Subject: Four-wheel omni wheel robot chassis, 1,000 a year

Hello,

We supply robot kits to colleges, contest teams and small firms that build indoor delivery and inspection robots. We need a four-wheel omni wheel chassis, delivered assembled and with its motors. It should drive in any direction and turn on the spot. Our customers add their own battery, controller and superstructure.

It runs on smooth, dry indoor floors. It must carry 3 kg on top and reach at least 0.4 m/s in every direction with that load. Many users mount a camera, so it should not bob as the wheels turn. Please keep it within 420 mm across opposite wheels, 150 mm high and 2.5 kg, with nothing lower than 5 mm above the floor.

On top we need a clear, flat area of 170 x 170 mm, and below it a bay 70 mm high for the battery and electronics. A Raspberry Pi (holes 58 x 49 mm) and an Arduino Uno (its standard four holes) must screw on without adapters. Some users change to 37 mm gearmotors later, so please provide for their brackets: four M3 screws, 24 mm apart along the axle and 30 mm across it.

Supply is 12 V, and our standard battery fuse allows 5 A with everything stalled. The controller must be able to measure each wheel's travel to 1 mm. A worn wheel has to come off with hand keys, without opening the chassis.

We expect to take 1,000 a year and are aiming at EUR 110 each, tooling included over three years.

I understand that you machine, mould plastics and rubber, print, weld, cut and form sheet, and paint in house, and buy castings, extrusions, motors, bearings, electronics and fasteners from regular suppliers.

Could you send us a proposal?

Regards,
Purchasing, robot kits

## Design

**What the floor does to four wheels**

With 3 kg on top and about 2 kg of its own, the base weighs 5 x 9.81 = 49 N. On a flat floor each wheel carries 12.3 N. Without suspension, an uneven floor can leave it standing on two opposite wheels, so I size the wheel, shaft and bracket for 24.5 N, with the payload in the middle.

Travel along one axle line is the hard case for the motors. Two wheels drive while the other two coast on their rollers. I allow a tenth of the weight as resistance, 4.9 N, until it is measured.

**Wheels outside the corners**

The wheels sit 90 degrees apart, with their motors pointing inward. They could run under the deck, which would shrink the footprint. A 58 mm wheel then pushes the motor deck from 47 mm to about 62 mm above the floor. The height grows from 134 to 149 mm, and the brackets get 15 mm longer.

The brief allows 420 mm across, so I put the wheels outside instead. The deck corners are cut off 155 mm from the centre and the wheels start at 162 mm. The deck can therefore lie lower than the wheel tops.

**One plate, used three times**

Two decks would give a payload surface and a battery bay, but the motor leads would hang toward the floor. A third deck closes the motor bay. The lower bay is 35 mm high: the 25 mm gearboxes clear the bottom deck by 4.5 mm, and the screw heads beneath it stay 7 mm off the floor.

Three different plates would each need fewer holes. The price aim decides for one plate with every hole in it, 3,000 a year from one laser program and no press tool. It is 2 mm aluminium 5052-H32, powder coated, about 300 g. The same plates in steel would add about 1.7 kg and break the mass limit.

Eight columns of stock M3 brass hexagon spacers join the decks: 35 mm below, then 30 and 50 mm end to end above. Their screw heads leave a clear square of 187 mm on top.

**Motor and gearbox**

At 4.9 N, each of two driving wheels needs 4.9 / 2 x 0.029 = 0.071 N m. A bought 12 V, 25 mm gearmotor with 34:1 gearing is rated at 0.09 N m, stalls at 0.36 N m and turns at 170 rpm unloaded. At 0.071 N m it still turns at 170 x (1 - 0.071 / 0.36) = 136 rpm, which is 0.41 m/s. A 37 mm gearmotor has more torque, but does not fit into the 35 mm lower bay.

Stalled, a wheel could push with 0.36 / 0.029 = 12.4 N. That is about its own share of the weight, so on most floors it slips first.

The wheel runs on the gearbox's own bush. A separate bearing at each wheel would unload it, but adds bearings and machined housings that the price does not favour. The outer row's load acts 31 mm from the gearbox face. The shaft sees 24.5 x 26.5 / 5.1 = 127 MPa where its flat begins, reversed at every turn and with a notch at the flat's end. The bush's front edge takes 24.5 x 39.2 / 10.7 = 90 N, and I expect it to wear first. Before release, the gearmotor's maker must confirm the shaft's fatigue strength and the bush's life at these loads; failing that, each wheel needs its own bearing.

The bracket is 2 mm steel, laser cut and bent. Through its first pair of screw holes it sees 24.5 x 39 / 13.5 = 71 MPa, against 235 at yield.

**A wheel that does not bob**

A single row of five rollers leaves gaps into which the wheel would drop by 29 x (1 - cos 18°) = 1.4 mm. Two rows, staggered by 36 degrees, close them. Each roller is a barrel whose flank follows the 58 mm rolling circle. At 18.5 mm long, with its edges rounded, it covers almost exactly 36 degrees.

A one-piece row would need its pins pushed in through the arms, and side cores in the mould. I split each row in its mid-plane: the halves trap five 2 x 24 mm hardened pins, and five M2 screws close them. At 8,000 of each half a year, injection moulding in ABS suits the volume. The driving flats in the hub lie a quarter turn from a roller, so two equal rows set back to back stagger themselves.

Each roller has a nylon core that turns on its pin, with a TPU tread moulded over it. The core's thicker middle locks the tread.

**Holding the wheel on a 4 mm shaft**

A turned aluminium coupling grips 9 mm of the D shaft, and an M3 screw bears on the flat. Its spigot passes through both rows, and a cap with an M4 screw clamps them. At 0.4 N m the screw pulls with about 500 N. Friction at the collar then holds roughly 0.25 x 500 x 6 mm = 0.75 N m, twice the stalled torque. The flats back this up if the ABS creeps, and crush ribs take up their play.

**Leads**

Each motor has a six-core lead, tied to a pillar and ending in a keyed socket housing in the lower bay. The housing is about 17 mm across its end diagonal and passes through the 20 mm central hole to the user's controller.

**Assembly and service**

1. Rollers go into the rows, and the rows are clamped onto their couplings on the bench, so the gearboxes bear no pressing force.
2. The brackets are bolted under the middle deck while their nuts can be reached. Gearmotors and leads follow.
3. The short and lower pillars are screwed together through that deck. The leads are tied and the bottom deck goes on, then the long pillars and the top deck.
4. The wheels go on last.

To change a wheel, a key reaches the coupling's screw through the 7 mm gap between deck corner and wheel.

**Check against the brief**

- Across wheels, 420 mm: met, 377 over the hub screw heads.
- Height, 150 mm: met, 134 over the top screws.
- Mass, 2.5 kg: met by estimate, about 2.0.
- Payload, 3 kg: to be tested. The bracket's stress is low, but the shaft and bush are unconfirmed, and the deck will bend, because the wheels overhang the pillars by up to 84.5 mm.
- Floor clearance, 5 mm: 7 unladen; to be tested laden, for the same reason.
- Any direction and turning on the spot: met on flat floors, by four driven wheels at 90 degrees.
- Speed, 0.4 m/s: to be tested. The estimate of 0.41 depends on the assumed resistance.
- No bobbing: to be tested.
- Clear top, 170 mm square: met, 187, with no board on top; missed with an Uno there.
- Bay, 70 mm: met, 77 over the bracket screws.
- Boards: holes met. The Pi fits the middle and top decks. The Uno's pattern is one-handed and lies face up only on the top deck, which is turned over for it. To keep the top clear, the middle deck must be turned over too, and the two patterns moved apart if both boards are to share the bay. Neither is in the model yet.
- 37 mm gearmotor brackets: holes met. The motors also need longer lower pillars, and couplings to suit their shafts.
- Supply, 12 V and 5 A: met, 4 x 1.1 = 4.4 A stalled, which leaves 0.6 A for the user's electronics.
- Travel to 1 mm: to be tested. At 44 counts a motor turn, one count is 182 / (44 x 34) = 0.12 mm.
- Wheel change with hand keys: met.
- Dry indoor floors: met; there are no seals against water.
- 1,000 a year: met; the largest run, 40,000 rollers, is small for moulding.
- EUR 110: not costed. Parts, labour and tooling, the last spread over 3,000 chassis, still have to be added up. The common deck, stock pillars, bought gearmotors and missing wheel bearings serve it.

Two trade-offs remain. Floor contact jumps 13 mm between the rows, which disturbs measured rotation slightly. And one screw on a flat holds each wheel to its shaft, so it needs thread locker.

design.py (build123d, millimetres) builds the pieces and their assembly, and ends with product, the parts list, where each made piece names the folder of its shop programs. Its other words: bodies: what moves as one, the first standing still; joins: how the copies of a body hold; joints: a tree, each at 0 in the pose drawn; couples: gears, screws, belts and cables; rolls: how it runs on the floor; cables: drawn only; order: each copy with the way it comes from, and how far; show: about six seconds of the product at work; along: threaded on before the wire is fixed; in_place: wound, tied or threaded where it sits; carries: the load of its use; yearly: how many are made in a year; spec: the ratings, loads, sizes and flows of such a product; drives: what moves each axis; tools: tool points with their payload. Part 1 of 2:

FILE: design.py
"""Four-wheel omni wheel robot chassis: three decks on brass pillars, four encoder gearmotors, four double-row omni wheels."""

import math

from build123d import *


# ---- Layout: the wheels lie on the X and Y axes, the decks' long edges at 45 degrees
WHEEL_D = 58
AXLE_Z = WHEEL_D / 2
AXLE_DROP = 18  # from the middle deck's underside to the axles
MOTOR_FACE_R = 150.5  # from the centre to each gearbox face
WHEEL_OUT = 24.5  # from the gearbox face to the wheel's middle; the wheel runs on the gearbox's own bush
# Each drive: its bearing from +X, and how far its wheel is turned
DRIVES = {"right": (0, -86), "rear": (90, -13), "left": (180, -80), "front": (270, 21)}

# ---- Screws: thread, pitch, head across, head high, drive across, drive deep
CAP_M3 = (3, 0.5, 5.5, 3, 2.5, 1.6)  # ISO 4762
CAP_M4 = (4, 0.7, 7, 4, 3, 2.2)  # ISO 4762
PAN_M2 = (2, 0.4, 4, 1.6, 2.2, 0.9)  # ISO 7045
BUTTON_M3 = (3, 0.5, 5.7, 1.65, 2, 1)  # ISO 7380, low enough to clear the coupling
NUT_M2, NUT_M3 = (2, 4, 1.6), (3, 5.5, 2.4)  # ISO 4032: thread, across flats, high
M3, M3_PITCH = CAP_M3[:2]
M4, M4_PITCH = CAP_M4[:2]
M2_CLEAR, M3_CLEAR, M4_CLEAR = 2.4, 3.4, 4.5
M3_SCREW_L, FACE_SCREW_L, WHEEL_SCREW_L, HUB_SCREW_L = 8, 6, 8, 10
EDGE_BREAK = 0.3

# ---- Deck plate
DECK_T = 2
DECK_R, CORNER_W, CORNER_ROUND = 155, 50, 4  # centre to a cut corner, and that corner's length
CABLE_HOLE_D = 20
SLOT_W = 4
SPOKE_FROM, SPOKE_TO_CORNER, SPOKE_TO_EDGE = 36, 85, 89  # radial slots
CROSS_SLOT_R, CROSS_SLOT_L = 106, 46
EDGE_SLOTS = [(78.5, 15.5, 46.5), (116, 5, 52.5)]  # out from the centre; from and to along the edge
EDGE_HOLE_R = 119.5
PILLAR_R, PILLAR_SIDE = 97, 39
BRACKET_HOLE_R, BRACKET_HOLE_SIDE = (127.5, 142.5), 8
SPARE_HOLE_R, SPARE_HOLE_SIDE = (123, 147), 15  # for the bracket of a 37 mm gearmotor
# Holes for the user's boards, measured from the centre toward an edge and along that edge
PI_HOLES, PI_AT = (49, 58), (-40, 0)  # the Raspberry Pi's standard pattern, and its middle
UNO_HOLES = [(2.54, 13.97), (50.8, 15.24), (7.62, 66.04), (35.56, 66.04)]  # the Arduino Uno's standard pattern; it lies face up on the top deck
UNO_AT = (-67.3, -44)  # that board's corner
SENSOR_HOLES = [(18, 41), (18, -41), (8, 35.5), (8, -35.5), (-44, -22), (-60, -22)]

# ---- Pillars: stock M3 hexagon spacers
PILLAR_AF, PILLAR_CHAMFER = 4.7, 0.4
LOWER_PILLAR_L, SHORT_PILLAR_L, LONG_PILLAR_L = 35, 30, 50
STUD_L = 8  # full section up to the shoulder, without a relief groove
PILLAR_TAP_L, PILLAR_DRILL_L = 10, 12
M3_CORE, DRILL_POINT = M3 - M3_PITCH, 140
MIDDLE_Z = AXLE_Z + AXLE_DROP
BOTTOM_Z = MIDDLE_Z - LOWER_PILLAR_L - DECK_T
JOINT_Z = MIDDLE_Z + DECK_T + SHORT_PILLAR_L
TOP_Z = JOINT_Z + LONG_PILLAR_L

# ---- Motor bracket
BRACKET_T, BRACKET_W = 2, 27
BRACKET_BEND_R = 2
BRACKET_FOOT_L = 28  # from the gearbox face inward
BOSS_HOLE_D = 7.6  # clears the gearbox's boss after coating

# ---- Gearmotor, 25GA-370 pattern: face at z = 0, body toward -z
GEARBOX_D, GEARBOX_L, FRONT_PLATE_T, REAR_PLATE_T, SLEEVE_T, SEAM = 25, 21, 4, 3.5, 0.5, 0.2
FACE_HOLE_PITCH, BOSS_D, BOSS_H = 17, 7, 2.5  # the standard face of a 25 mm gearmotor
SHAFT_D, SHAFT_L, FLAT_R, FLAT_L = 4, 12.5, 1.5, 8  # 4 mm D shaft
CLIP_D, CLIP_T = 6, 0.5
RUN_PLAY, END_PLAY = 0.04, 0.1  # in the gearmotor's bushes
MODULE, PINION_TEETH, GEAR_TEETH, PRESSURE_ANGLE, BACKLASH = 0.3, 12, 29, 20, 0.05  # four stages, 34:1
GEAR_T, CLUSTER_L, STAGE_STEP, FIRST_STAGE_Z = 1.8, 4.4, 2.3, -17
GEAR_PIN_D, GEAR_PIN_ANGLES = 1.5, (30, 90, 150)
POST_D, POST_R, POST_ANGLES = 2.4, 10.5, (60, 120, 240, 300)
GEAR_CENTRES = MODULE * (PINION_TEETH + GEAR_TEETH) / 2
STAGE_RATIO = GEAR_TEETH / PINION_TEETH
OUTPUT_GEAR_Z = FIRST_STAGE_Z + len(GEAR_PIN_ANGLES) * STAGE_STEP
CAN_D, CAN_L, CAN_T = 24.4, 31, 0.8  # a 370 motor
CAN_BOSS_D, CAN_BOSS_H, CAN_STEP_D, CAN_STEP_L = 6.4, 1.5, 22.6, 2
DIMPLE_D, DIMPLE_DEPTH, DIMPLE_Z, DIMPLE_ANGLE = 2.5, 0.4, -24, -45  # they stop the magnets in the can
VENT_SIZE, VENT_ANGLE = (3, 3, 2), 80  # in the can's shoulder
MAGNET_BORE, MAGNET_L, MAGNET_ARC = 16.8, 17, 130
ROTOR_SHAFT_D, ARMATURE_D, ARMATURE_L, ARMATURE_Z = 2, 16, 14, -34
POLE_W, SHOE_T, SHOE_GAP, COIL_W, COIL_FROM, COIL_TO, COIL_END = 2.4, 1, 1.6, 6.4, 2.2, 6, 2
COMMUTATOR_D, COMMUTATOR_L, COMMUTATOR_Z, BRUSH_W = 5, 4, -47, 2.4
TERMINAL_W, TERMINAL_T, TERMINAL_R, TERMINAL_L = 2, 0.5, 9, 4
CAN_END_Z = -GEARBOX_L - CAN_L

# ---- Hall encoder on the motor's tail
MOTOR_L, COVER_D, COVER_T = 67, 24.2, 1.2
BOARD_D, BOARD_T, BOARD_TAB_R = 22, 1.6, 14
DISC_D, DISC_T, DISC_GAP = 13, 3, 1.5
HALL_SIZE, HALL_R, HALL_ANGLES = (1.5, 4, 4.5), 8, (135, 225)
SOCKET_SIZE, SOCKET_R, SOCKET_WALL, SOCKET_DEPTH = (7.6, 13.9, 4.8), 15, 0.6, 5.5  # JST PH, six ways, side entry
BOARD_Z = CAN_END_Z - CAN_BOSS_H - BOARD_T
DISC_Z = BOARD_Z - DISC_GAP - DISC_T
SOCKET_Z = BOARD_Z - SOCKET_SIZE[2] / 2
PLUG_KEY_W = 5

# ---- Motor leads: six cores, about 200 long, tied to the nearest lower pillar
CORES, CORE_D, CORE_STEP = 6, 1.1, 1.15  # 26 AWG
PLUG_SIZE, PLUG_PITCH, PLUG_PLAY = (6.85, 13.8, 4.5), 2, 0.05  # JST PHR-6
HEADER_SIZE, HEADER_PITCH, HEADER_WAY = (12.8, 15.8, 4.85), 2.54, 1  # KK 254 housing, six ways
HEADER_R, HEADER_ANGLE = 36, 140
TIE_W, TIE_T, TIE_HEAD, TIE_Z = 2.5, 1, (3.5, 4.5, 4), 33
PLUG_OUT = PLUG_SIZE[0] - SOCKET_DEPTH
TIED_R = PILLAR_R - (PILLAR_AF + CORE_STEP) / 2
LEAD_WAY = [  # for the drive on +X: place, heading, and the way from core to core
    ((TIED_R, 28, 25), (0, 1, 0), (0, 0, 1)),
    ((TIED_R, PILLAR_SIDE, TIE_Z), (0, 0, 1), (0, -1, 0)),
    ((87, PILLAR_SIDE, 40), (-1, 0, 0), (0, -1, 0)),
    ((0, 62, 24), (-1, 0, -0.2), (0, -1, 0)),
    ((-30, 48, 17), (-0.6, -0.8, -0.2), (0.8, -0.6, 0))]

# ---- Omni wheel: two equal rows back to back, each of two moulded halves
ROLLERS, ROW_W, BODY_D = 5, 13, 55
ROLLER_D, ROLLER_L, ROLLER_EDGE = 13, 18.5, 0.5
ROLLER_SEAM_W, ROLLER_SEAM_DEPTH = 1, 0.1  # the parting line round the middle is sunk, so that its flash stays off the floor
ROLLER_R = (WHEEL_D - ROLLER_D) / 2
ARM_ANGLE = 180 / ROLLERS
HUB_FLAT_R, DOME_MID, ARM_TIP, RIM_ROUND, RIM_LAND = 8.3, (17, 5.9), (24.6, 4.7), (26.6, 3.6), 1.5  # the face's profile: radius, height
WINDOW_W, WINDOW_ROOT, WINDOW_CORNER, WINDOW_ROUND = 19.6, 15, 16.9, 1.5
SCOOP_FROM, SCOOP_ROOT, SCOOP_CORNER, WINDOW_BLEND = 3, 11.9, 17.3, 0.5
RECESS_R, RECESS_W, RECESS_ARC, RECESS_TURN, RECESS_FLOOR = 9.9, 1.8, 42, 10, 5.6
RECESS_SLANT, RECESS_SLOPE = 9, 25  # one end is pointed, and the walls lean out
SCREW_CIRCLE_D, HEAD_SEAT_D, HEAD_SEAT_Z, NUT_SEAT_Z, NUT_PLAY = 48, 4.3, 3.1, 2.2, 0.1  # seats for ISO 7045 M2 heads and ISO 4032 M2 nuts
NUT_CRUSH, NUT_FLARE = 0.1, 15  # three ribs grip each nut by so much, under a flared mouth
HUB_BORE, HUB_AF = 12, 8  # two driving flats, a quarter turn from a roller, so that they fit both staggered rows
HUB_SEAT_D, HUB_SEAT_DEPTH = 14.2, 5  # takes the hub cap or the coupling's collar
CRUSH_RIB_D, HUB_RIB_PITCH, HUB_CRUSH = 0.8, 6.4, 0.05  # two ribs on each flat press on the spigot and take up its play
PILOT_D, PILOT_R, PILOT_H, PILOT_PLAY = 2, 6.2, 2.5, 0.1  # two pilots locate and clock the halves of a row
BODY_WALL, POCKET_FROM, POCKET_TO, POCKET_DEPTH, RIB_W, POCKET_ROUND = 1.4, 8.4, 20.4, 3.5, 1, 0.55
PEG_D, PEG_R, PEG_H, PEG_PLAY = 2.4, 10.5, 1.8, 0.3
PIN_D, PIN_L, PIN_PLAY, PIN_END_PLAY = 2, 24, 0.12, 0.4  # ISO 8734, hardened
CORE_BORE, CORE_END_D, CORE_MID_D, CORE_L = 2.2, 5, 6.4, 19.1  # the end play leaves the nylon room to swell
DRAFT, BORE_DRAFT = 1, 0.55

# ---- Coupling and hub cap
COLLAR_D, COLLAR_L = 14, 11.5
NOSE_D, NOSE_FROM = 10, 3.5  # the nose reaches in between the face screws, for a long grip on the shaft
SPIGOT_PLAY, RELIEF_D, RELIEF_L = 0.05, 11.5, 1
CLAMP_GAP = 0.5  # the cap stays off the spigot even if all four halves are 0.1 thin, so the hub screw clamps the wheel
HUB_TAP_L, HUB_DRILL_L, M4_CORE = 10, 13, M4 - M4_PITCH
SET_SCREW_AT = 4.5
CAP_BORE_D, CAP_BORE_DEPTH = 8, 3.5
LEAD_IN = 0.5
SPIGOT_D, SPIGOT_AF = HUB_BORE - SPIGOT_PLAY, HUB_AF - SPIGOT_PLAY
WHEEL_GRIP = 2 * (ROW_W - HUB_SEAT_DEPTH)  # between the wheel's two hub seats
SPIGOT_L = WHEEL_GRIP - CLAMP_GAP
SHOULDER_AT = WHEEL_OUT - WHEEL_GRIP / 2 - NOSE_FROM
NOSE_L = SHOULDER_AT - COLLAR_L
COUPLING_L = SHOULDER_AT + SPIGOT_L
SHAFT_BORE_L = SHAFT_L - NOSE_FROM  # the shaft's end on the bore's floor keeps the coupling off the face screws

ON = (Align.CENTER, Align.CENTER, Align.MIN)
UNDER = (Align.CENTER, Align.CENTER, Align.MAX)


def polar(radius, angle):
    return radius * math.cos(math.radians(angle)), radius * math.sin(math.radians(angle))


def at_corners(radii, side):
    """Pairs of points astride each of the four axles."""
    pairs = [Vector(radius, way * side) for radius in radii for way in (-1, 1)]
    return [point.rotate(Axis.Z, bearing) for bearing, _ in DRIVES.values() for point in pairs]


def on_edge(out, along):
    """A point of a deck, given toward one of its long edges and along that edge."""
    return Vector(out, along).rotate(Axis.Z, 45)


def board_holes():
    """The round holes for the user's boards, and the ends of the two short slots where an Uno's hole and a Pi's overlap."""
    pi = [on_edge(PI_AT[0] + out * PI_HOLES[0] / 2, PI_AT[1] + along * PI_HOLES[1] / 2) for out in (-1, 1) for along in (-1, 1)]
    uno = [on_edge(UNO_AT[0] + out, UNO_AT[1] + along) for out, along in UNO_HOLES]
    shared = [(a, b) for a in pi for b in uno if (a - b).length < M3_CLEAR]
    single = [at for at in pi + uno if not any(at in ends for ends in shared)]
    return single + [on_edge(*at) for at in SENSOR_HOLES], shared


def turned(*profile):
    """The half section (radius, z) of a round piece."""
    with BuildSketch(Plane.XZ, mode=Mode.PRIVATE) as section:
        Polygon(*profile, align=None)
    return section.sketch


# ---------------------------------------------------------------- Frame

def make_deck_plate():
    round_holes, shared_holes = board_holes()
    with BuildPart() as plate:
        with BuildSketch() as outline:
            Polygon(*at_corners([DECK_R], CORNER_W / 2), align=None)
            fillet(outline.vertices(), CORNER_ROUND)
        extrude(amount=DECK_T)
        with BuildSketch():  # slots toward and across the corners
            with PolarLocations((SPOKE_FROM + SPOKE_TO_CORNER) / 2, 4):
                SlotCenterToCenter(SPOKE_TO_CORNER - SPOKE_FROM, SLOT_W)
            with PolarLocations(CROSS_SLOT_R, 4):
                SlotCenterToCenter(CROSS_SLOT_L, SLOT_W, rotation=90)
        extrude(amount=DECK_T, mode=Mode.SUBTRACT)
        with BuildSketch():  # slots toward and along the edges
            with PolarLocations((SPOKE_FROM + SPOKE_TO_EDGE) / 2, 4, start_angle=45):
                SlotCenterToCenter(SPOKE_TO_EDGE - SPOKE_FROM, SLOT_W)
            for out, start, end in EDGE_SLOTS:
                with PolarLocations(out, 4, start_angle=45), GridLocations(0, start + end, 1, 2):
                    SlotCenterToCenter(end - start, SLOT_W, rotation=90)
        extrude(amount=DECK_T, mode=Mode.SUBTRACT)
        with BuildSketch():
            for start, end in shared_holes:
                SlotCenterPoint((start + end) / 2, end, M3_CLEAR)
        extrude(amount=DECK_T, mode=Mode.SUBTRACT)
        Hole(CABLE_HOLE_D / 2)
        with PolarLocations(EDGE_HOLE_R, 4, start_angle=45):
            Hole(M3_CLEAR / 2)
        with Locations(*at_corners([PILLAR_R], PILLAR_SIDE), *at_corners(BRACKET_HOLE_R, BRACKET_HOLE_SIDE),
                       *at_corners(SPARE_HOLE_R, SPARE_HOLE_SIDE), *round_holes):
            Hole(M3_CLEAR / 2)
    return plate.part


def make_motor_bracket():
    """Its origin is on the axle at the gearbox face; +X is outward."""
    under = AXLE_DROP - BRACKET_T
    with BuildPart() as bracket:
        with BuildSketch(Plane.XZ) as angle:
            Polygon((0, 0), (BRACKET_T, 0), (BRACKET_T, AXLE_DROP), (-BRACKET_FOOT_L, AXLE_DROP),
                    (-BRACKET_FOOT_L, under), (0, under), align=None)
            fillet(angle.vertices().sort_by_distance((0, under))[0], BRACKET_BEND_R)
            fillet(angle.vertices().sort_by_distance((BRACKET_T, AXLE_DROP))[0], BRACKET_BEND_R + BRACKET_T)
        extrude(amount=BRACKET_W / 2, both=True)
        fillet(bracket.edges().filter_by(Axis.Z).group_by(Axis.X)[0], CORNER_ROUND)
        with BuildSketch(Plane.YZ):
            Circle(BRACKET_W / 2)
        extrude(amount=BRACKET_T)
        with BuildSketch(Plane.YZ):
            Circle(BOSS_HOLE_D / 2)
            with GridLocations(FACE_HOLE_PITCH, 0, 2, 1):
                Circle(M3_CLEAR / 2)
        extrude(amount=BRACKET_T, mode=Mode.SUBTRACT)
        with Locations(*[(r - MOTOR_FACE_R, 0, AXLE_DROP) for r in BRACKET_HOLE_R]), GridLocations(0, 2 * BRACKET_HOLE_SIDE, 1, 2):
            Hole(M3_CLEAR / 2, BRACKET_T)
    return bracket.part


def tapped_end(z, inward, thread=M3, core=M3_CORE, tapped=PILLAR_TAP_L, drilled=PILLAR_DRILL_L):
    """The section of a blind tapped hole in the end of a bar, with its countersink and drill point."""
    point = core / 2 / math.tan(math.radians(DRILL_POINT / 2))
    steps = [(0, 0), (thread / 2 + EDGE_BREAK / 2, 0), (thread / 2, EDGE_BREAK / 2), (thread / 2, tapped),
             (core / 2, tapped), (core / 2, drilled), (0, drilled + point)]
    return turned(*[(r, z + inward * depth) for r, depth in steps])


def pillar(length, stud):
    """A hexagon spacer that stands on z = 0: tapped at the top, and below either tapped or with a stud."""
    flat = PILLAR_AF / 2
    with BuildPart() as spacer:
        with BuildSketch():
            RegularPolygon(flat, 6, major_radius=False)
        extrude(amount=length)
        revolve(turned((0, 0), (flat, 0), (flat + PILLAR_CHAMFER, PILLAR_CHAMFER), (flat + PILLAR_CHAMFER, length - PILLAR_CHAMFER),
                       (flat, length), (0, length)), Axis.Z, mode=Mode.INTERSECT)
        revolve(tapped_end(length, -1), Axis.Z, mode=Mode.SUBTRACT)
        if stud:
            revolve(turned((0, 0), (0, -STUD_L), (M3 / 2 - EDGE_BREAK, -STUD_L), (M3 / 2, EDGE_BREAK - STUD_L), (M3 / 2, 0)), Axis.Z)
        else:
            revolve(tapped_end(0, 1), Axis.Z, mode=Mode.SUBTRACT)
    return spacer.part


def make_lower_pillar():
    return pillar(LOWER_PILLAR_L, stud=False)


def make_short_pillar():
    return pillar(SHORT_PILLAR_L, stud=True)


def make_long_pillar():
    return pillar(LONG_PILLAR_L, stud=True)


# ---------------------------------------------------------------- Omni wheel

def window(root, corner, width, z=0):
    """The outline of one roller's window at height z: open outward along +X, arched toward the hub."""
    with BuildSketch(Plane.XY.offset(z), mode=Mode.PRIVATE) as outline:
        with BuildLine():
            ThreePointArc((corner, width / 2), (root, 0), (corner, -width / 2))
            Polyline((corner, -width / 2), (WHEEL_D / 2, -width / 2), (WHEEL_D / 2, width / 2), (corner, width / 2))
        make_face()
        fillet(outline.vertices().group_by(Axis.X)[0], WINDOW_ROUND)
    return outline.sketch


def sector(radius, width, arc):
    """A piece of a ring, even about +X."""
    with BuildSketch(mode=Mode.PRIVATE) as piece:
        Circle(radius + width / 2)
        Circle(radius - width / 2, mode=Mode.SUBTRACT)
        Polygon((0, 0), polar(4 * radius, -arc / 2), polar(4 * radius, arc / 2), align=None, mode=Mode.INTERSECT)
    return piece.sketch


def wheel_pockets():
    """The five hollows in a wheel half's hidden side, which keep its walls even."""
    surround = offset(window(WINDOW_ROOT, WINDOW_CORNER, WINDOW_W), BODY_WALL)
    with BuildPart(mode=Mode.PRIVATE) as pocket:
        with BuildSketch():
            add(sector((POCKET_FROM + POCKET_TO) / 2, POCKET_TO - POCKET_FROM, 2 * ARM_ANGLE))
            with Locations(Rot(0, 0, ARM_ANGLE), Rot(0, 0, -ARM_ANGLE)):
                add(surround, mode=Mode.SUBTRACT)
                Rectangle(POCKET_TO, RIB_W, align=(Align.MIN, Align.CENTER), mode=Mode.SUBTRACT)
        extrude(amount=POCKET_DEPTH, taper=DRAFT)
        fillet(pocket.edges().filter_by_position(Axis.Z, POCKET_ROUND, 2 * POCKET_DEPTH), POCKET_ROUND)
    with BuildPart(mode=Mode.PRIVATE) as pockets:
        with PolarLocations(0, ROLLERS, start_angle=ARM_ANGLE):
            add(pocket.part)
    return pockets.part


def pin_grooves():
    """The beds of the five roller pins, half in each wheel half, with a lead-in all round."""
    wide, long = PIN_D + PIN_PLAY, PIN_L + PIN_END_PLAY
    with BuildPart(mode=Mode.PRIVATE) as grooves:
        with BuildSketch():
            with PolarLocations(ROLLER_R, ROLLERS):
                Rectangle(wide + 2 * EDGE_BREAK, long + 2 * EDGE_BREAK)
        extrude(amount=LEAD_IN, taper=45)
        with PolarLocations(ROLLER_R, ROLLERS):
            Cylinder(wide / 2, long, rotation=(90, 0, 0))
    return grooves.part


def two_flats(diameter, across, z=0):
    """A circle at height z with flats toward +Y and -Y."""
    with BuildSketch(Plane.XY.offset(z), mode=Mode.PRIVATE) as outline:
        Circle(diameter / 2)
        Rectangle(2 * diameter, across, mode=Mode.INTERSECT)
    return outline.sketch


def outer_bore():
    """The short bore through the floor of an outer half's hub seat."""
    with BuildPart(mode=Mode.PRIVATE) as bore:
        extrude(two_flats(HUB_BORE, HUB_AF), ROW_W / 2 - HUB_SEAT_DEPTH)
    return bore.part


def inner_bore():
    """An inner half's bore, true to size under its lead-in and opening toward the parting, less its four crush ribs."""
    top = ROW_W / 2 - EDGE_BREAK
    draft = 2 * top * math.tan(math.radians(BORE_DRAFT))
    crest = SPIGOT_AF / 2 - HUB_CRUSH
    with BuildPart(mode=Mode.PRIVATE) as bore:
        loft([two_flats(HUB_BORE + draft, HUB_AF + draft), two_flats(HUB_BORE, HUB_AF, top)])
        with GridLocations(HUB_RIB_PITCH, 2 * crest + CRUSH_RIB_D, 2, 2):
            Cylinder(CRUSH_RIB_D / 2, top, align=ON, mode=Mode.SUBTRACT)
    return bore.part


def pilot_holes():
    with BuildPart(mode=Mode.PRIVATE) as holes:
        with GridLocations(0, 2 * PILOT_R, 1, 2):
            Cylinder((PILOT_D + PILOT_PLAY) / 2, POCKET_DEPTH, align=ON)
            Cone((PILOT_D + PILOT_PLAY) / 2 + EDGE_BREAK, (PILOT_D + PILOT_PLAY) / 2, EDGE_BREAK, align=ON)
    return holes.part


def nut_pocket():
    """Stands on the nut's seat. The nut is pressed in between three ribs, and stays when the half is turned over."""
    flat, high = (NUT_M2[1] + NUT_PLAY) / 2, NUT_M2[2]
    with BuildPart(mode=Mode.PRIVATE) as pocket:
        with BuildSketch():
            RegularPolygon(flat, 6, major_radius=False)
            with PolarLocations(NUT_M2[1] / 2 - NUT_CRUSH + CRUSH_RIB_D / 2, 3, start_angle=30):
                Circle(CRUSH_RIB_D / 2, mode=Mode.SUBTRACT)
        extrude(amount=high)
        with BuildSketch(Plane.XY.offset(high)):
            RegularPolygon(flat, 6, major_radius=False)
        extrude(amount=high, taper=-NUT_FLARE)
    return pocket.part


def face_recess():
    """One of the five arc-shaped recesses round the hub, even about +X, with a pointed end."""
    near, far, end = RECESS_R - RECESS_W / 2, RECESS_R + RECESS_W / 2, RECESS_ARC / 2
    with BuildPart(mode=Mode.PRIVATE) as recess:
        with BuildSketch(Plane.XY.offset(RECESS_FLOOR)):
            with BuildLine():
                ThreePointArc(polar(far, -end), (far, 0), polar(far, end))
                Line(polar(far, end), polar(near, end))
                ThreePointArc(polar(near, end), (near, 0), polar(near, RECESS_SLANT - end))
                Line(polar(near, RECESS_SLANT - end), polar(far, -end))
            make_face()
        extrude(amount=ROW_W / 2 - RECESS_FLOOR + EDGE_BREAK, dir=(0, 0, 1), taper=-RECESS_SLOPE)
        fillet(recess.edges().filter_by_position(Axis.Z, 0, ROW_W / 2), EDGE_BREAK)
    return recess.part


def wheel_half(bore):
    """What both halves of a row share. They part at z = 0; a roller lies on +X."""
    face, rim, lean = ROW_W / 2, BODY_D / 2, math.tan(math.radians(DRAFT))
    sections = [window(root - lean * z, corner - lean * z, WINDOW_W + 2 * lean * z, z) for root, corner, z in
                [(WINDOW_ROOT, WINDOW_CORNER, 0), (WINDOW_ROOT, WINDOW_CORNER, SCOOP_FROM), (SCOOP_ROOT, SCOOP_CORNER, face)]]
    with BuildPart(mode=Mode.PRIVATE) as roller_room:
        loft(sections, ruled=True)
    pockets, grooves = wheel_pockets(), pin_grooves()
    with BuildPart() as half:
        with BuildSketch(Plane.XZ):
            with BuildLine():
                Polyline((HUB_FLAT_R, face), (0, face), (0, 0), (rim, 0), (rim - 2 * lean * RIM_LAND, RIM_LAND))
                ThreePointArc((rim - 2 * lean * RIM_LAND, RIM_LAND), RIM_ROUND, ARM_TIP)
                ThreePointArc(ARM_TIP, DOME_MID, (HUB_FLAT_R, face))
            make_face()
        revolve(axis=Axis.Z)
        with PolarLocations(0, ROLLERS):
            add(roller_room.part, mode=Mode.SUBTRACT)
        dome = half.faces().filter_by(GeomType.REVOLUTION)[0]
        fillet(dome.edges().filter_by(GeomType.CIRCLE, reverse=True), WINDOW_BLEND)
        for hollow in (pockets, grooves, bore):
            add(hollow, mode=Mode.SUBTRACT)
        with PolarLocations(SCREW_CIRCLE_D / 2, ROLLERS, start_angle=ARM_ANGLE):
            Cone(M2_CLEAR / 2, M2_CLEAR / 2 + lean * face, face, align=ON, mode=Mode.SUBTRACT)
    return half.part


def make_wheel_outer_half():
    """The half that shows: screw heads in its arms, a seat for the hub cap or the coupling's collar, two pilots behind."""
    blank, recess, face = wheel_half(outer_bore()), face_recess(), ROW_W / 2
    seat, mouth = HUB_SEAT_D / 2, HUB_SEAT_D / 2 + HUB_SEAT_DEPTH * math.tan(math.radians(BORE_DRAFT))
    with BuildPart() as half:
        add(blank)
        revolve(turned((0, face - HUB_SEAT_DEPTH), (seat, face - HUB_SEAT_DEPTH), (mouth, face - EDGE_BREAK), (mouth + EDGE_BREAK, face),
                       (0, face)), Axis.Z, mode=Mode.SUBTRACT)
        with BuildSketch(Plane.XY.offset(HEAD_SEAT_Z)):
            with PolarLocations(SCREW_CIRCLE_D / 2, ROLLERS, start_angle=ARM_ANGLE):
                Circle(HEAD_SEAT_D / 2)
        extrude(amount=ROW_W / 2, taper=-DRAFT, mode=Mode.SUBTRACT)
        with PolarLocations(0, ROLLERS, start_angle=RECESS_TURN):
            add(recess, mode=Mode.SUBTRACT)
        with GridLocations(0, 2 * PILOT_R, 1, 2):
            Cylinder(PILOT_D / 2, PILOT_H, align=UNDER)
        chamfer(half.faces().group_by(Axis.Z)[0].edges(), EDGE_BREAK)
    return half.part


def make_wheel_inner_half():
    """The half that faces the other row: nut pockets in its arms, pegs and holes that stagger the rows."""
    blank, pocket, holes, face = wheel_half(inner_bore()), nut_pocket(), pilot_holes(), ROW_W / 2
    mouth = [two_flats(HUB_BORE + 2 * flare, HUB_AF + 2 * flare, face - EDGE_BREAK + flare) for flare in (0, EDGE_BREAK)]
    with BuildPart() as half:
        add(blank)
        loft(mouth, mode=Mode.SUBTRACT)
        add(holes, mode=Mode.SUBTRACT)
        with Locations((0, 0, NUT_SEAT_Z)), PolarLocations(SCREW_CIRCLE_D / 2, ROLLERS, start_angle=ARM_ANGLE):
            add(pocket, mode=Mode.SUBTRACT)
        with BuildSketch(Plane.XY.offset(face)):
            with PolarLocations(PEG_R, ROLLERS):
                Circle(PEG_D / 2)
        extrude(amount=PEG_H, both=True)
        chamfer(half.faces().group_by(Axis.Z)[-1].edges(), EDGE_BREAK)
        with PolarLocations(PEG_R, ROLLERS, start_angle=ARM_ANGLE):
            Hole((PEG_D + PEG_PLAY) / 2)
    return half.part


def make_roller_core():
    """The roller's plain bearing. Its belly locks the tread, and its ends take the thrust."""
    end = CORE_L / 2
    mouth = CORE_BORE / 2 + end * math.tan(math.radians(BORE_DRAFT))
    with BuildPart() as core:
        revolve(turned((mouth, EDGE_BREAK - end), (mouth + EDGE_BREAK, -end), (CORE_END_D / 2, -end), (CORE_MID_D / 2, 0),
                       (CORE_END_D / 2, end), (mouth + EDGE_BREAK, end), (mouth, end - EDGE_BREAK), (CORE_BORE / 2, 0)), Axis.Z)
    return core.part


def make_roller_tread():
    """A barrel whose flank is an arc of the wheel's rolling circle."""
    core = make_roller_core()
    end_r = math.sqrt((WHEEL_D / 2) ** 2 - (ROLLER_L / 2) ** 2) - ROLLER_R
    ends = [(end_r, -ROLLER_L / 2), (end_r, ROLLER_L / 2)]
    with BuildPart() as tread:
        with BuildSketch(Plane.XZ) as section:
            with BuildLine():
                ThreePointArc(ends[0], (ROLLER_D / 2, 0), ends[1])
                Polyline(ends[1], (CORE_END_D / 2, ROLLER_L / 2), (CORE_END_D / 2, -ROLLER_L / 2), ends[0])
            make_face()
            fillet(section.vertices().group_by(Axis.X)[-1], ROLLER_EDGE)
            with Locations((ROLLER_D / 2 - ROLLER_SEAM_DEPTH, 0)):
                Polygon((0, 0), (ROLLER_SEAM_DEPTH, -ROLLER_SEAM_W / 2), (ROLLER_SEAM_DEPTH, ROLLER_SEAM_W / 2), align=None, mode=Mode.SUBTRACT)
        revolve(axis=Axis.Z)
        add(core, mode=Mode.SUBTRACT)
    return tread.part


def make_coupling():
    """Takes the 4 mm D shaft at z = 0 and drives the wheel by two flats on its spigot. The set screw lies on +Y."""
    nose, collar, spigot, flat = NOSE_D / 2, COLLAR_D / 2, SPIGOT_D / 2, SPIGOT_AF / 2
    with BuildPart() as coupling:
        revolve(turned((0, SHAFT_BORE_L), (SHAFT_D / 2, SHAFT_BORE_L), (SHAFT_D / 2, EDGE_BREAK), (SHAFT_D / 2 + EDGE_BREAK, 0),
                       (nose - EDGE_BREAK, 0), (nose, EDGE_BREAK), (nose, NOSE_L), (collar - EDGE_BREAK, NOSE_L), (collar, NOSE_L + EDGE_BREAK),
                       (collar, SHOULDER_AT), (RELIEF_D / 2, SHOULDER_AT), (RELIEF_D / 2, SHOULDER_AT + RELIEF_L), (spigot, SHOULDER_AT + RELIEF_L),
                       (spigot, COUPLING_L - LEAD_IN), (spigot - LEAD_IN, COUPLING_L), (0, COUPLING_L)), Axis.Z)
        revolve(tapped_end(COUPLING_L, -1, M4, M4_CORE, HUB_TAP_L, HUB_DRILL_L), Axis.Z, mode=Mode.SUBTRACT)
        with BuildSketch(Plane.YZ):  # the flats, each with its lead-in
            Polygon((flat, SHOULDER_AT), (collar, SHOULDER_AT), (collar, COUPLING_L), (flat - LEAD_IN, COUPLING_L),
                    (flat, COUPLING_L - LEAD_IN), align=None)
            mirror(about=Plane.YZ)
        extrude(amount=collar, both=True, mode=Mode.SUBTRACT)
        with BuildSketch(Plane.XZ):
            with Locations((0, SET_SCREW_AT)):
                Circle(M3 / 2)
        extrude(amount=-collar, mode=Mode.SUBTRACT)
    return coupling.part


def make_hub_cap():
    """Its face is at z = 0. Its underside presses both rows against the coupling's shoulder."""
    with BuildPart() as cap:
        Cylinder(COLLAR_D / 2, HUB_SEAT_DEPTH, align=UNDER)
        Hole(CAP_BORE_D / 2, CAP_BORE_DEPTH)
        chamfer(cap.edges().filter_by(GeomType.CIRCLE).group_by(Axis.Z)[-1] + cap.edges().group_by(Axis.Z)[0], EDGE_BREAK)
        Hole(M4_CLEAR / 2)
    return cap.part


# ---------------------------------------------------------------- The bought gearmotor with its encoder

def spur(teeth):
    """An involute spur gear's outline, with a tooth on +X."""
    pitch = MODULE * teeth / 2
    base, root, tip = pitch * math.cos(math.radians(PRESSURE_ANGLE)), pitch - 1.25 * MODULE, pitch + MODULE

    def half_tooth(radius):
        unwound = [math.tan(a) - a for a in (math.radians(PRESSURE_ANGLE), math.acos(min(base / radius, 1)))]
        return math.degrees((math.pi * MODULE - BACKLASH) / (4 * pitch) + unwound[0] - unwound[1])

    flank = [(r, half_tooth(r)) for r in (root, pitch - MODULE / 2, pitch, pitch + MODULE / 2, tip)]
    tooth = [(r, -a) for r, a in flank] + flank[::-1]
    with BuildSketch(mode=Mode.PRIVATE) as outline:
        Polygon(*[polar(r, a + k * 360 / teeth) for k in range(teeth) for r, a in tooth], align=None)  # flanks as chords
    return outline.sketch


def make_gearbox_frame():
    """Two plates on four posts, with the three shouldered pins that the gears turn on."""
    with BuildPart() as frame:
        Cylinder(GEARBOX_D / 2, FRONT_PLATE_T, align=UNDER)
        with Locations((0, 0, -GEARBOX_L)):
            Cylinder(GEARBOX_D / 2, REAR_PLATE_T, align=ON)
        chamfer(frame.edges().filter_by(GeomType.CIRCLE), SEAM)
        Hole(BOSS_D / 2, FRONT_PLATE_T)
        Hole(CAN_BOSS_D / 2)
        with GridLocations(FACE_HOLE_PITCH, 0, 2, 1):
            Hole(M3 / 2, FRONT_PLATE_T)
        with Locations(*[polar(POST_R, a) for a in POST_ANGLES]):
            Cylinder(POST_D / 2, GEARBOX_L, align=UNDER)
        for stage, angle in enumerate(GEAR_PIN_ANGLES):
            low = FIRST_STAGE_Z + stage * STAGE_STEP - END_PLAY
            high = low + CLUSTER_L + 2 * END_PLAY
            with Locations(polar(GEAR_CENTRES, angle)):
                Cylinder(GEAR_PIN_D / 2, GEARBOX_L, align=UNDER)
                Cylinder(POST_D / 2, -high, align=UNDER)
                with Locations((0, 0, low)):
                    Cylinder(POST_D / 2, GEARBOX_L + low, align=UNDER)
    return frame.part


def make_gearbox_sleeve():
    with BuildPart() as sleeve:
        with BuildSketch(Plane.XY.offset(-FRONT_PLATE_T)):
            Circle(GEARBOX_D / 2)
            Circle(GEARBOX_D / 2 - SLEEVE_T, mode=Mode.SUBTRACT)
        extrude(amount=FRONT_PLATE_T + REAR_PLATE_T - GEARBOX_L)
    return sleeve.part


def make_output_bush():
    with BuildPart() as bush:
        with BuildSketch(Plane.XY.offset(BOSS_H)):
            Circle(BOSS_D / 2)
        extrude(amount=OUTPUT_GEAR_Z + GEAR_T + END_PLAY - BOSS_H)
        chamfer(bush.edges().sort_by(Axis.Z)[-1], EDGE_BREAK)
        Hole(SHAFT_D / 2)
    return bush.part


def make_output_shaft():
    """With its gear, its retaining clip and the flat on +Y."""
    gear = spur(GEAR_TEETH)
    with BuildPart() as shaft:
        with Locations((0, 0, OUTPUT_GEAR_Z)):
            Cylinder((SHAFT_D - RUN_PLAY) / 2, SHAFT_L - OUTPUT_GEAR_Z, align=ON)
        chamfer(shaft.edges().sort_by(Axis.Z)[-1], EDGE_BREAK)
        with Locations((0, FLAT_R, SHAFT_L)):
            Box(SHAFT_D, SHAFT_D, FLAT_L, align=(Align.CENTER, Align.MIN, Align.MAX), mode=Mode.SUBTRACT)
        with Locations((0, 0, BOSS_H + END_PLAY)):
            Cylinder(CLIP_D / 2, CLIP_T, align=ON)
        extrude(Pos(0, 0, OUTPUT_GEAR_Z) * gear, GEAR_T, dir=(0, 0, 1))
    return shaft.part


def make_cluster_gear():
    gear, pinion = spur(GEAR_TEETH), spur(PINION_TEETH)
    with BuildPart() as cluster:
        extrude(gear, GEAR_T, dir=(0, 0, 1))
        extrude(pinion, CLUSTER_L, dir=(0, 0, 1))
        Hole((GEAR_PIN_D + RUN_PLAY) / 2)
    return cluster.part


def make_motor_stator():
    """The can with its two bushes, two magnets, brushes and terminals."""
    can, room, boss, bore = CAN_D / 2, CAN_D / 2 - CAN_T, CAN_BOSS_D / 2, (ROTOR_SHAFT_D + RUN_PLAY) / 2
    front, step = -GEARBOX_L, CAN_END_Z + CAN_STEP_L
    magnet = sector((MAGNET_BORE / 2 + can - SEAM) / 2, can - SEAM - MAGNET_BORE / 2, MAGNET_ARC)
    with BuildPart() as stator:
        revolve(turned((bore, front + CAN_BOSS_H), (boss, front + CAN_BOSS_H), (boss, front), (can - LEAD_IN, front),
                       (can, front - LEAD_IN), (can, step), (CAN_STEP_D / 2, step), (CAN_STEP_D / 2, CAN_END_Z), (boss, CAN_END_Z),
                       (boss, CAN_END_Z - CAN_BOSS_H), (bore, CAN_END_Z - CAN_BOSS_H), (bore, step + CAN_T), (room, step + CAN_T),
                       (room, front - CAN_T), (bore, front - CAN_T)), Axis.Z)
        with Locations((0, 0, front)), PolarLocations(can, 2, start_angle=VENT_ANGLE):
            Box(*VENT_SIZE, align=UNDER, mode=Mode.SUBTRACT)
        with Locations((0, 0, DIMPLE_Z)), PolarLocations(can, 2, start_angle=DIMPLE_ANGLE):
            Cylinder(DIMPLE_D / 2, 2 * DIMPLE_DEPTH, rotation=(0, 90, 0), mode=Mode.SUBTRACT)
        with BuildSketch(Plane.XY.offset(ARMATURE_Z)):
            with PolarLocations(0, 2):
                add(magnet)
        extrude(amount=MAGNET_L / 2, both=True)
        with BuildSketch(Plane.XY.offset(COMMUTATOR_Z)):
            Rectangle(BRUSH_W, 2 * room + CAN_T)
            Circle((COMMUTATOR_D + RUN_PLAY) / 2, mode=Mode.SUBTRACT)
        extrude(amount=BRUSH_W / 2, both=True)
        with Locations((0, 0, CAN_END_Z)), GridLocations(0, 2 * TERMINAL_R, 1, 2):
            Box(TERMINAL_W, TERMINAL_T, TERMINAL_L, align=UNDER)
    return stator.part


def make_motor_rotor():
    """Shaft, pinion, three wound poles and the commutator."""
    pinion = spur(PINION_TEETH)
    nose = FIRST_STAGE_Z + GEAR_T + 2 * END_PLAY
    with BuildPart() as rotor:
        with BuildSketch(Plane.XY.offset(ARMATURE_Z)):
            Circle(ARMATURE_D / 2)
            Circle(ARMATURE_D / 2 - SHOE_T, mode=Mode.SUBTRACT)
            with PolarLocations(ARMATURE_D / 2, 3, start_angle=60):
                Rectangle(3 * SHOE_T, SHOE_GAP, mode=Mode.SUBTRACT)
            with PolarLocations(0, 3):
                Rectangle((ARMATURE_D - SHOE_T) / 2, POLE_W, align=(Align.MIN, Align.CENTER))
        extrude(amount=ARMATURE_L / 2, both=True)
        with Locations((0, 0, ARMATURE_Z)), PolarLocations((COIL_FROM + COIL_TO) / 2, 3):
            Box(COIL_TO - COIL_FROM, COIL_W, ARMATURE_L + 2 * COIL_END)
        with Locations((0, 0, DISC_Z)):
            Cylinder(ROTOR_SHAFT_D / 2, nose - DISC_Z, align=ON)
        with Locations((0, 0, COMMUTATOR_Z)):
            Cylinder(COMMUTATOR_D / 2, COMMUTATOR_L)
        with Locations((0, 0, -GEARBOX_L - CAN_T - END_PLAY)):
            Cylinder(COMMUTATOR_D / 2, CAN_T, align=UNDER)
        extrude(Pos(0, 0, nose) * pinion, STAGE_STEP, dir=(0, 0, -1))
    return rotor.part


def make_encoder_magnet():
    with BuildPart() as disc:
        with Locations((0, 0, DISC_Z)):
            Cylinder(DISC_D / 2, DISC_T, align=ON)
        Hole(ROTOR_SHAFT_D / 2, MOTOR_L)
    return disc.part


def make_encoder_board():
    """Soldered to the motor's terminals, with two Hall sensors beside the magnet disc."""
    with BuildPart() as board:
        with BuildSketch(Plane.XY.offset(BOARD_Z)):
            Circle(BOARD_D / 2)
            Rectangle(BOARD_TAB_R, SOCKET_SIZE[1], align=(Align.MIN, Align.CENTER))
            Circle(ROTOR_SHAFT_D, mode=Mode.SUBTRACT)
            with GridLocations(0, 2 * TERMINAL_R, 1, 2):
                Rectangle(TERMINAL_W, TERMINAL_T, mode=Mode.SUBTRACT)
        extrude(amount=BOARD_T)
        with Locations(*[Rot(0, 0, a) * Pos(HALL_R, 0, BOARD_Z) for a in HALL_ANGLES]):
            Box(*HALL_SIZE, align=UNDER)
    return board.part


def make_encoder_socket():
    """Its mouth faces +X; the slot in its roof keys the plug."""
    deep, wide, high = SOCKET_SIZE
    inward = (Align.MAX, Align.CENTER, Align.CENTER)
    with BuildPart() as socket:
        with Locations((SOCKET_R, 0, SOCKET_Z)):
            Box(deep, wide, high, align=inward)
            Box(SOCKET_DEPTH, wide - 2 * SOCKET_WALL, high - 2 * SOCKET_WALL, align=inward, mode=Mode.SUBTRACT)
            Box(SOCKET_DEPTH, PLUG_KEY_W, high, align=(Align.MAX, Align.CENTER, Align.MAX), mode=Mode.SUBTRACT)
    return socket.part


def make_encoder_cover():
    with BuildPart() as cover:
        with BuildSketch(Plane.XY.offset(-MOTOR_L)):
            Circle(COVER_D / 2)
        extrude(amount=MOTOR_L + CAN_END_Z)
        fillet(cover.edges().sort_by(Axis.Z)[0], COVER_T)
        with Locations((0, 0, CAN_END_Z)):  # the rim that grips the can
            Cylinder(GEARBOX_D / 2, CAN_STEP_L, align=ON)
        Hole(CAN_STEP_D / 2, MOTOR_L - COVER_T)
        with Locations((0, 0, BOARD_Z - SOCKET_SIZE[2] - END_PLAY)):
            Box(GEARBOX_D, SOCKET_SIZE[1] + 2 * END_PLAY, MOTOR_L, align=(Align.MIN, Align.CENTER, Align.MIN), mode=Mode.SUBTRACT)
    return cover.part


# ---------------------------------------------------------------- Leads and standard parts

def make_lead_plug():
    _, wide, high = SOCKET_SIZE
    wall = SOCKET_WALL + PLUG_PLAY
    with BuildPart() as plug:
        with Locations((SOCKET_R, 0, SOCKET_Z)):
            Box(PLUG_OUT, *PLUG_SIZE[1:], align=(Align.MIN, Align.CENTER, Align.CENTER))
            Box(SOCKET_DEPTH, wide - 2 * wall, high - 2 * wall, align=(Align.MAX, Align.CENTER, Align.CENTER))
            Box(SOCKET_DEPTH, PLUG_KEY_W - 2 * PLUG_PLAY, PLUG_SIZE[2] / 2, align=(Align.MAX, Align.CENTER, Align.MAX))
    return plug.part


def make_lead_header():
    """The wires enter at x = 0; the controller's pins enter from -X. Two ribs on top key it."""
    long, wide, high = HEADER_SIZE
    backward = (Align.MAX, Align.CENTER, Align.MIN)
    with BuildPart() as header:
        Box(long, wide, high, align=backward)
        with Locations((-long / 2, 0, high)), GridLocations(0, wide - HEADER_WAY, 1, 2):
            Box(long / 2, HEADER_WAY, HEADER_WAY, align=backward)
        with Locations((-long, 0, high / 2)), GridLocations(0, HEADER_PITCH, 1, CORES):
            Box(long, HEADER_WAY, HEADER_WAY, mode=Mode.SUBTRACT)
    return header.part


def make_cable_tie():
    """As drawn tight round a pillar and the six cores that lie against its flat on -X."""
    flat, half = PILLAR_AF / 2, CORES * CORE_STEP / 2
    corner = flat / math.cos(math.radians(30))
    side = [(flat, corner / 2), (0, corner), (-flat, half), (-flat - CORE_STEP, half)]
    with BuildPart() as tie:
        with BuildSketch():
            bundle = Polygon(*side, *[(x, -y) for x, y in side[::-1]], align=None)
            offset(amount=TIE_T)
            add(bundle, mode=Mode.SUBTRACT)
        extrude(amount=TIE_W / 2, both=True)
        with Locations((-flat - CORE_STEP - TIE_T / 2, 0, 0)):
            Box(*TIE_HEAD, align=(Align.MAX, Align.CENTER, Align.CENTER))
    return tie.part


def cap_screw(size, length):
    thread, pitch, head, high, key, deep = size
    tip, edge = 0.7 * pitch, high / 10
    with BuildPart() as screw:
        revolve(turned((0, -length), (thread / 2 - tip, -length), (thread / 2, tip - length), (thread / 2, 0), (head / 2, 0),
                       (head / 2, high - edge), (head / 2 - edge, high), (0, high)), Axis.Z)
        with BuildSketch(Plane.XY.offset(high)):
            RegularPolygon(key / 2, 6, major_radius=False)
        extrude(amount=-deep, mode=Mode.SUBTRACT)
    return screw.part


def button_screw(size, length):
    thread, pitch, head, high, key, deep = size
    with BuildPart() as screw:
        Cylinder(thread / 2, length, align=UNDER)
        chamfer(screw.edges().sort_by(Axis.Z)[0], 0.7 * pitch)
        Cylinder(head / 2, high, align=ON)
        fillet(screw.edges().sort_by(Axis.Z)[-1], 0.85 * high)
        with BuildSketch(Plane.XY.offset(high)):
            RegularPolygon(key / 2, 6, major_radius=False)
        extrude(amount=-deep, mode=Mode.SUBTRACT)
    return screw.part


def pan_screw(size, length):
    thread, pitch, head, high, cross, deep = size
    with BuildPart() as screw:
        Cylinder(thread / 2, length, align=UNDER)
        chamfer(screw.edges().sort_by(Axis.Z)[0], 0.6 * pitch)
        Cylinder(head / 2, high, align=ON)
        fillet(screw.edges().sort_by(Axis.Z)[-1], high / 2)
        with BuildSketch(Plane.XY.offset(high)):
            Rectangle(cross, cross / 4)
            Rectangle(cross / 4, cross)
        extrude(amount=-deep, mode=Mode.SUBTRACT)
    return screw.part


def nut(size):
    thread, flats, high = size
    edge = flats / 16
    with BuildPart() as hexagon:
        with BuildSketch():
            RegularPolygon(flats / 2, 6, major_radius=False)
        extrude(amount=high)
        revolve(turned((thread / 2, 0), (flats / 2, 0), (flats / 2 + 2 * edge, 1.5 * edge), (flats / 2 + 2 * edge, high - 1.5 * edge),
                       (flats / 2, high), (thread / 2, high)), Axis.Z, mode=Mode.INTERSECT)
    return hexagon.part


def make_roller_pin():
    with BuildPart() as pin:
        Cylinder(PIN_D / 2, PIN_L, align=ON)
        chamfer(pin.edges().filter_by(GeomType.CIRCLE), PIN_D / 10)
    return pin.part


# ---------------------------------------------------------------- Places

def meshed(angle, toward):
    """How a pinion stands that meshes with a gear turned by angle, seen from that gear in the direction toward."""
    return toward + 180 + 180 / PINION_TEETH - (angle - toward) * STAGE_RATIO


def gear_train(turn):
    """The places in a gearbox of the three cluster gears and the rotor, from the output shaft inward."""
    stages = [(*polar(GEAR_CENTRES, a), FIRST_STAGE_Z + k * STAGE_STEP) for k, a in enumerate(GEAR_PIN_ANGLES)]
    places, last = [], (0, 0)
    for x, y, z in [*stages[::-1], (0, 0, 0)]:
        turn = meshed(turn, math.degrees(math.atan2(y - last[1], x - last[0])))
        places.append(Pos(x, y, z) * Rot(0, 0, turn))
        last = (x, y)
    return places

FLIP = Rot(180, 0, 0)
Z_TO_Y = Rot(-90, 0, 0)
CORNERS = [Rot(0, 0, bearing) for bearing, _ in DRIVES.values()]
BRACKETS = [corner * Pos(MOTOR_FACE_R, 0, AXLE_Z) for corner in CORNERS]
MOTORS = [bracket * Plane.YZ.location for bracket in BRACKETS]
SHAFTS = [motor * Rot(0, 0, turn) for motor, (_, turn) in zip(MOTORS, DRIVES.values())]
TRAINS = [[motor * place for place in gear_train(turn)] for motor, (_, turn) in zip(MOTORS, DRIVES.values())]
COUPLINGS = [shaft * Pos(0, 0, NOSE_FROM) for shaft in SHAFTS]
CAPS = [shaft * Pos(0, 0, WHEEL_OUT + ROW_W) for shaft in SHAFTS]
ROWS = [shaft * Pos(0, 0, WHEEL_OUT) * Rot(0, side, 0) * Pos(0, 0, ROW_W / 2) for shaft in SHAFTS for side in (180, 0)]
ROLLER_PLACES = [row * Rot(0, 0, 2 * k * ARM_ANGLE) * Pos(ROLLER_R, 0, 0) * Z_TO_Y for row in ROWS for k in range(ROLLERS)]
ARM_TIPS = [row * Rot(0, 0, (2 * k + 1) * ARM_ANGLE) * Pos(SCREW_CIRCLE_D / 2, 0, 0) for row in ROWS for k in range(ROLLERS)]
PILLARS = [corner * Pos(PILLAR_R, way * PILLAR_SIDE) * Rot(0, 0, 30) for corner in CORNERS for way in (-1, 1)]
TIES = [corner * Pos(PILLAR_R, PILLAR_SIDE, TIE_Z) for corner in CORNERS]
BRACKET_BOLTS = [Pos(point) * Pos(0, 0, MIDDLE_Z) for point in at_corners(BRACKET_HOLE_R, BRACKET_HOLE_SIDE)]
FACE_SCREWS = [motor * Pos(way * FACE_HOLE_PITCH / 2, 0, BRACKET_T) for motor in MOTORS for way in (-1, 1)]
HEADERS = [corner * Rot(0, 0, HEADER_ANGLE) * Pos(HEADER_R, 0, BOTTOM_Z + DECK_T) for corner in CORNERS]

if __name__ == "__main__":
    deck_plate, bracket = make_deck_plate(), make_motor_bracket()
    lower_pillar, short_pillar, long_pillar = make_lower_pillar(), make_short_pillar(), make_long_pillar()
    outer_half, inner_half = make_wheel_outer_half(), make_wheel_inner_half()
    tread, core, pin = make_roller_tread(), make_roller_core(), make_roller_pin()
    coupling, hub_cap = make_coupling(), make_hub_cap()
    gearbox, sleeve, bush = make_gearbox_frame(), make_gearbox_sleeve(), make_output_bush()
    output_shaft, cluster, stator, rotor = make_output_shaft(), make_cluster_gear(), make_motor_stator(), make_motor_rotor()
    magnet, board, socket, cover = make_encoder_magnet(), make_encoder_board(), make_encoder_socket(), make_encoder_cover()
    plug, header, tie = make_lead_plug(), make_lead_header(), make_cable_tie()
    m3_screw, hub_screw = cap_screw(CAP_M3, M3_SCREW_L), cap_screw(CAP_M4, HUB_SCREW_L)
    face_screw, wheel_screw = button_screw(BUTTON_M3, FACE_SCREW_L), pan_screw(PAN_M2, WHEEL_SCREW_L)
    bracket_nut, wheel_nut = nut(NUT_M3), nut(NUT_M2)

    assembly = Compound(children=[
        Pos(0, 0, MIDDLE_Z) * deck_plate,  # Deck plate-1
        Pos(0, 0, BOTTOM_Z) * deck_plate,  # Deck plate-2
        Pos(0, 0, TOP_Z + DECK_T) * FLIP * deck_plate,  # Deck plate-3
        *[at * Pos(0, 0, BOTTOM_Z + DECK_T) * lower_pillar for at in PILLARS],  # Lower pillar
        *[at * Pos(0, 0, MIDDLE_Z + DECK_T) * short_pillar for at in PILLARS],  # Short pillar
        *[at * Pos(0, 0, JOINT_Z) * long_pillar for at in PILLARS],  # Long pillar
        *[at * Pos(0, 0, TOP_Z + DECK_T) * m3_screw for at in PILLARS],  # Top screw
        *[at * Pos(0, 0, BOTTOM_Z) * FLIP * m3_screw for at in PILLARS],  # Bottom screw
        *[at * bracket for at in BRACKETS],  # Motor bracket
        *[at * Pos(0, 0, DECK_T) * m3_screw for at in BRACKET_BOLTS],  # Bracket screw
        *[at * Pos(0, 0, -BRACKET_T) * FLIP * bracket_nut for at in BRACKET_BOLTS],  # Bracket nut
        *[at * face_screw for at in FACE_SCREWS],  # Face screw
        *[at * gearbox for at in MOTORS],  # Gearbox frame
        *[at * sleeve for at in MOTORS],  # Gearbox sleeve
        *[at * bush for at in MOTORS],  # Output bush
        *[at * output_shaft for at in SHAFTS],  # Output shaft
        *[train[0] * cluster for train in TRAINS],  # Third gear
        *[train[1] * cluster for train in TRAINS],  # Second gear
        *[train[2] * cluster for train in TRAINS],  # First gear
        *[at * stator for at in MOTORS],  # Motor stator
        *[train[-1] * rotor for train in TRAINS],  # Motor rotor
        *[train[-1] * magnet for train in TRAINS],  # Encoder magnet
        *[at * board for at in MOTORS],  # Encoder board
        *[at * socket for at in MOTORS],  # Encoder socket
        *[at * cover for at in MOTORS],  # Encoder cover
        *[at * plug for at in MOTORS],  # Lead plug
        *[at * header for at in HEADERS],  # Lead header
        *[at * tie for at in TIES],  # Cable tie
        *[at * coupling for at in COUPLINGS],  # Coupling
        *[at * Pos(0, FLAT_R + M3_SCREW_L, SET_SCREW_AT) * Z_TO_Y * m3_screw for at in COUPLINGS],  # Set screw
        *[at * outer_half for at in ROWS],  # Wheel outer half
        *[at * FLIP * inner_half for at in ROWS],  # Wheel inner half
        *[at * tread for at in ROLLER_PLACES],  # Roller tread
        *[at * core for at in ROLLER_PLACES],  # Roller core
        *[at * Pos(0, 0, -PIN_L / 2) * pin for at in ROLLER_PLACES],  # Roller pin
        *[at * Pos(0, 0, HEAD_SEAT_Z) * wheel_screw for at in ARM_TIPS],  # Wheel screw
        *[at * Pos(0, 0, -NUT_SEAT_Z) * FLIP * wheel_nut for at in ARM_TIPS],  # Wheel nut
        *[at * hub_cap for at in CAPS],  # Hub cap
        *[at * Pos(0, 0, -CAP_BORE_DEPTH) * hub_screw for at in CAPS],  # Hub screw
    ])


# ---------------------------------------------------------------- Product

def point(place, *local):
    return list((place * Pos(*local)).position)


def way(place, *local):
    return list((place * Pos(*local)).position - place.position)


def copies(piece, group=0, count=1):
    """The names of a piece's copies in its n-th group of so many."""
    return [f"{piece}-{group * count + k + 1}" for k in range(count)]


def thread(male, size, pitch, start, end):
    return {"male": male, "d": size, "pitch": pitch, "from": start, "to": end}


def hinge(name, on, place):
    return {"name": name, "type": "hinge", "on": on, "moves": name, "at": point(place, 0, 0, 0), "axis": way(place, 0, 0, 1)}


def step(names, direction, travel):
    return {"put": names, "from": direction, "travel": travel}


def roller_name(k):
    return f"{list(DRIVES)[k // PER_WHEEL]} roller {k % PER_WHEEL + 1}"


def tyre(drive):
    """A wheel's treads, from the floor up."""
    rollers = range(drive * PER_WHEEL, (drive + 1) * PER_WHEEL)
    return [f"Roller tread-{k + 1}" for k in sorted(rollers, key=lambda k: ROLLER_PLACES[k].position.Z)]


def run(travel, seconds):
    """A run parallel to the decks' edges: all four wheels drive, and their rollers give way along the axles."""
    move = {"roll": travel}
    for k in range(len(ROLLER_PLACES)):
        sideways = travel * Vector(HEADING).dot(Vector(way(ROWS[k // ROLLERS], 0, 0, 1)))
        move[roller_name(k)] = round(math.degrees(sideways / (ROLLER_D / 2)))
    return {"move": move, "seconds": seconds}


def lead_core(drive, core):
    """One wire's way: out of the plug, up through the tie, round the centre of the lower bay, and into the header."""
    side = core - (CORES - 1) / 2
    motor, corner, end = MOTORS[drive], CORNERS[drive], HEADERS[drive]
    return [["frame", point(motor, SOCKET_R + PLUG_OUT, side * PLUG_PITCH, SOCKET_Z), way(motor, 1, 0, 0)],
            *[["frame", point(corner, *(Vector(at) + Vector(across) * side * CORE_STEP)), way(corner, *heading)] for at, heading, across in LEAD_WAY],
            ["frame", point(end, 0, -side * HEADER_PITCH, HEADER_SIZE[2] / 2), way(end, -1, 0, 0)]]


GEARMOTOR = "25GA-370 DC gear motor 12 V 1.1 A, 34:1, 170 rpm, with Hall encoder"
GEARMOTOR_PARTS = {  # finish, material, grams: 101 g in all. It is bought whole; each part has one material only
    "Gearbox frame": ("zinc steel", "zinc", 22), "Gearbox sleeve": ("chrome", "steel", 4), "Output bush": ("bronze", "sintered bronze", 2),
    "Output shaft": ("steel", "hardened steel", 3), "Motor stator": ("zinc steel", "steel", 42),
    **{f"{stage} gear": ("steel", "hardened steel", 1) for stage in ("First", "Second", "Third")},
    "Motor rotor": ("copper", "steel", 18), "Encoder magnet": ("dark grey plastic", "ferrite", 2), "Encoder board": ("green plastic", "FR4", 2),
    "Encoder socket": ("white plastic", "PA6", 1), "Encoder cover": ("black plastic", "ABS", 2)}
CORE_COLOURS = ["red", "black", "yellow", "green", "blue", "white"]  # motor +, encoder 0 V, A, B, encoder 5 V, motor -
UP, DOWN, HEADING = [0, 0, 1], [0, 0, -1], [*polar(1, 45), 0]
PER_WHEEL, HALF_SPAN = 2 * ROLLERS, MOTOR_FACE_R + WHEEL_OUT + ROW_W

pieces = {
    "Deck plate": {"folder": "deck_plate", "material": "aluminium 5052-H32", "finish": "black paint"},
    "Motor bracket": {"folder": "motor_bracket", "material": "mild steel S235", "finish": "black paint"},
    # The pillars and their screws take 0.5 N m at most, with the pillar below held by its flats
    "Lower pillar": {"bought": f"brass hexagon spacer M3 x {LOWER_PILLAR_L}, female-female", "material": "brass C360", "finish": "brass",
                     "grams": 4.3, "threads": [thread(False, M3, M3_PITCH, [0, 0, LOWER_PILLAR_L], [0, 0, LOWER_PILLAR_L - PILLAR_TAP_L]),
                                               thread(False, M3, M3_PITCH, [0, 0, 0], [0, 0, PILLAR_TAP_L])]},
    **{f"{name} pillar": {"bought": f"brass hexagon spacer M3 x {length} + {STUD_L}, male-female", "material": "brass C360", "finish": "brass",
                          "grams": grams, "threads": [thread(False, M3, M3_PITCH, [0, 0, length], [0, 0, length - PILLAR_TAP_L]),
                                                      thread(True, M3, M3_PITCH, [0, 0, 0], [0, 0, -STUD_L])]}
       for name, length, grams in (("Short", SHORT_PILLAR_L, 4.7), ("Long", LONG_PILLAR_L, 7.9))},
    "Coupling": {"folder": "coupling", "material": "aluminium 6061-T6", "finish": "aluminium"},
    "Hub cap": {"folder": "hub_cap", "material": "aluminium 6061-T6", "finish": "aluminium"},
    "Wheel outer half": {"folder": "wheel_outer_half", "material": "ABS", "finish": "#585d6f plastic"},
    "Wheel inner half": {"folder": "wheel_inner_half", "material": "ABS", "finish": "#585d6f plastic"},
    "Roller tread": {"folder": "roller_tread", "material": "TPU", "finish": "black rubber"},  # 80 Shore A
    "Roller core": {"folder": "roller_core", "material": "PA6", "finish": "black plastic"},
    "Roller pin": {"bought": f"hardened dowel pin {PIN_D} x {PIN_L}, ISO 8734", "material": "bearing steel 100Cr6", "finish": "steel", "grams": 0.6},
    **{f"{name} screw": {"bought": f"ISO4762 M3x{M3_SCREW_L}", "finish": "stainless steel"} for name in ("Top", "Bottom", "Bracket", "Set")},
    # The hub screw takes 0.4 N m: 500 N, under 10 MPa on the wheel's seats, whose friction then holds twice the stalled motor's torque
    "Hub screw": {"bought": f"ISO4762 M4x{HUB_SCREW_L}", "finish": "stainless steel"},
    "Face screw": {"bought": f"ISO7380 M3x{FACE_SCREW_L}", "finish": "stainless steel"},
    "Wheel screw": {"bought": f"ISO7045 M2x{WHEEL_SCREW_L}", "finish": "stainless steel"},  # 0.05 N m at most, as it bears on ABS
    "Bracket nut": {"bought": "ISO4032 M3", "finish": "stainless steel"},
    "Wheel nut": {"bought": "ISO4032 M2", "finish": "stainless steel"},
    **{name: {"bought": GEARMOTOR, "finish": finish, "material": material, "grams": grams}
       for name, (finish, material, grams) in GEARMOTOR_PARTS.items()},
    "Lead plug": {"bought": "JST PHR-6 plug, 2 A", "material": "PA6", "finish": "white plastic", "grams": 0.5},
    "Lead header": {"bought": "KK 254 socket housing, 6-way, keyed, 2.5 A", "material": "PA6", "finish": "white plastic", "grams": 1},
    "Cable tie": {"bought": f"cable tie {TIE_W} x 100, cut off", "material": "PA6", "finish": "black plastic", "grams": 0.2, "flexible": True},
}
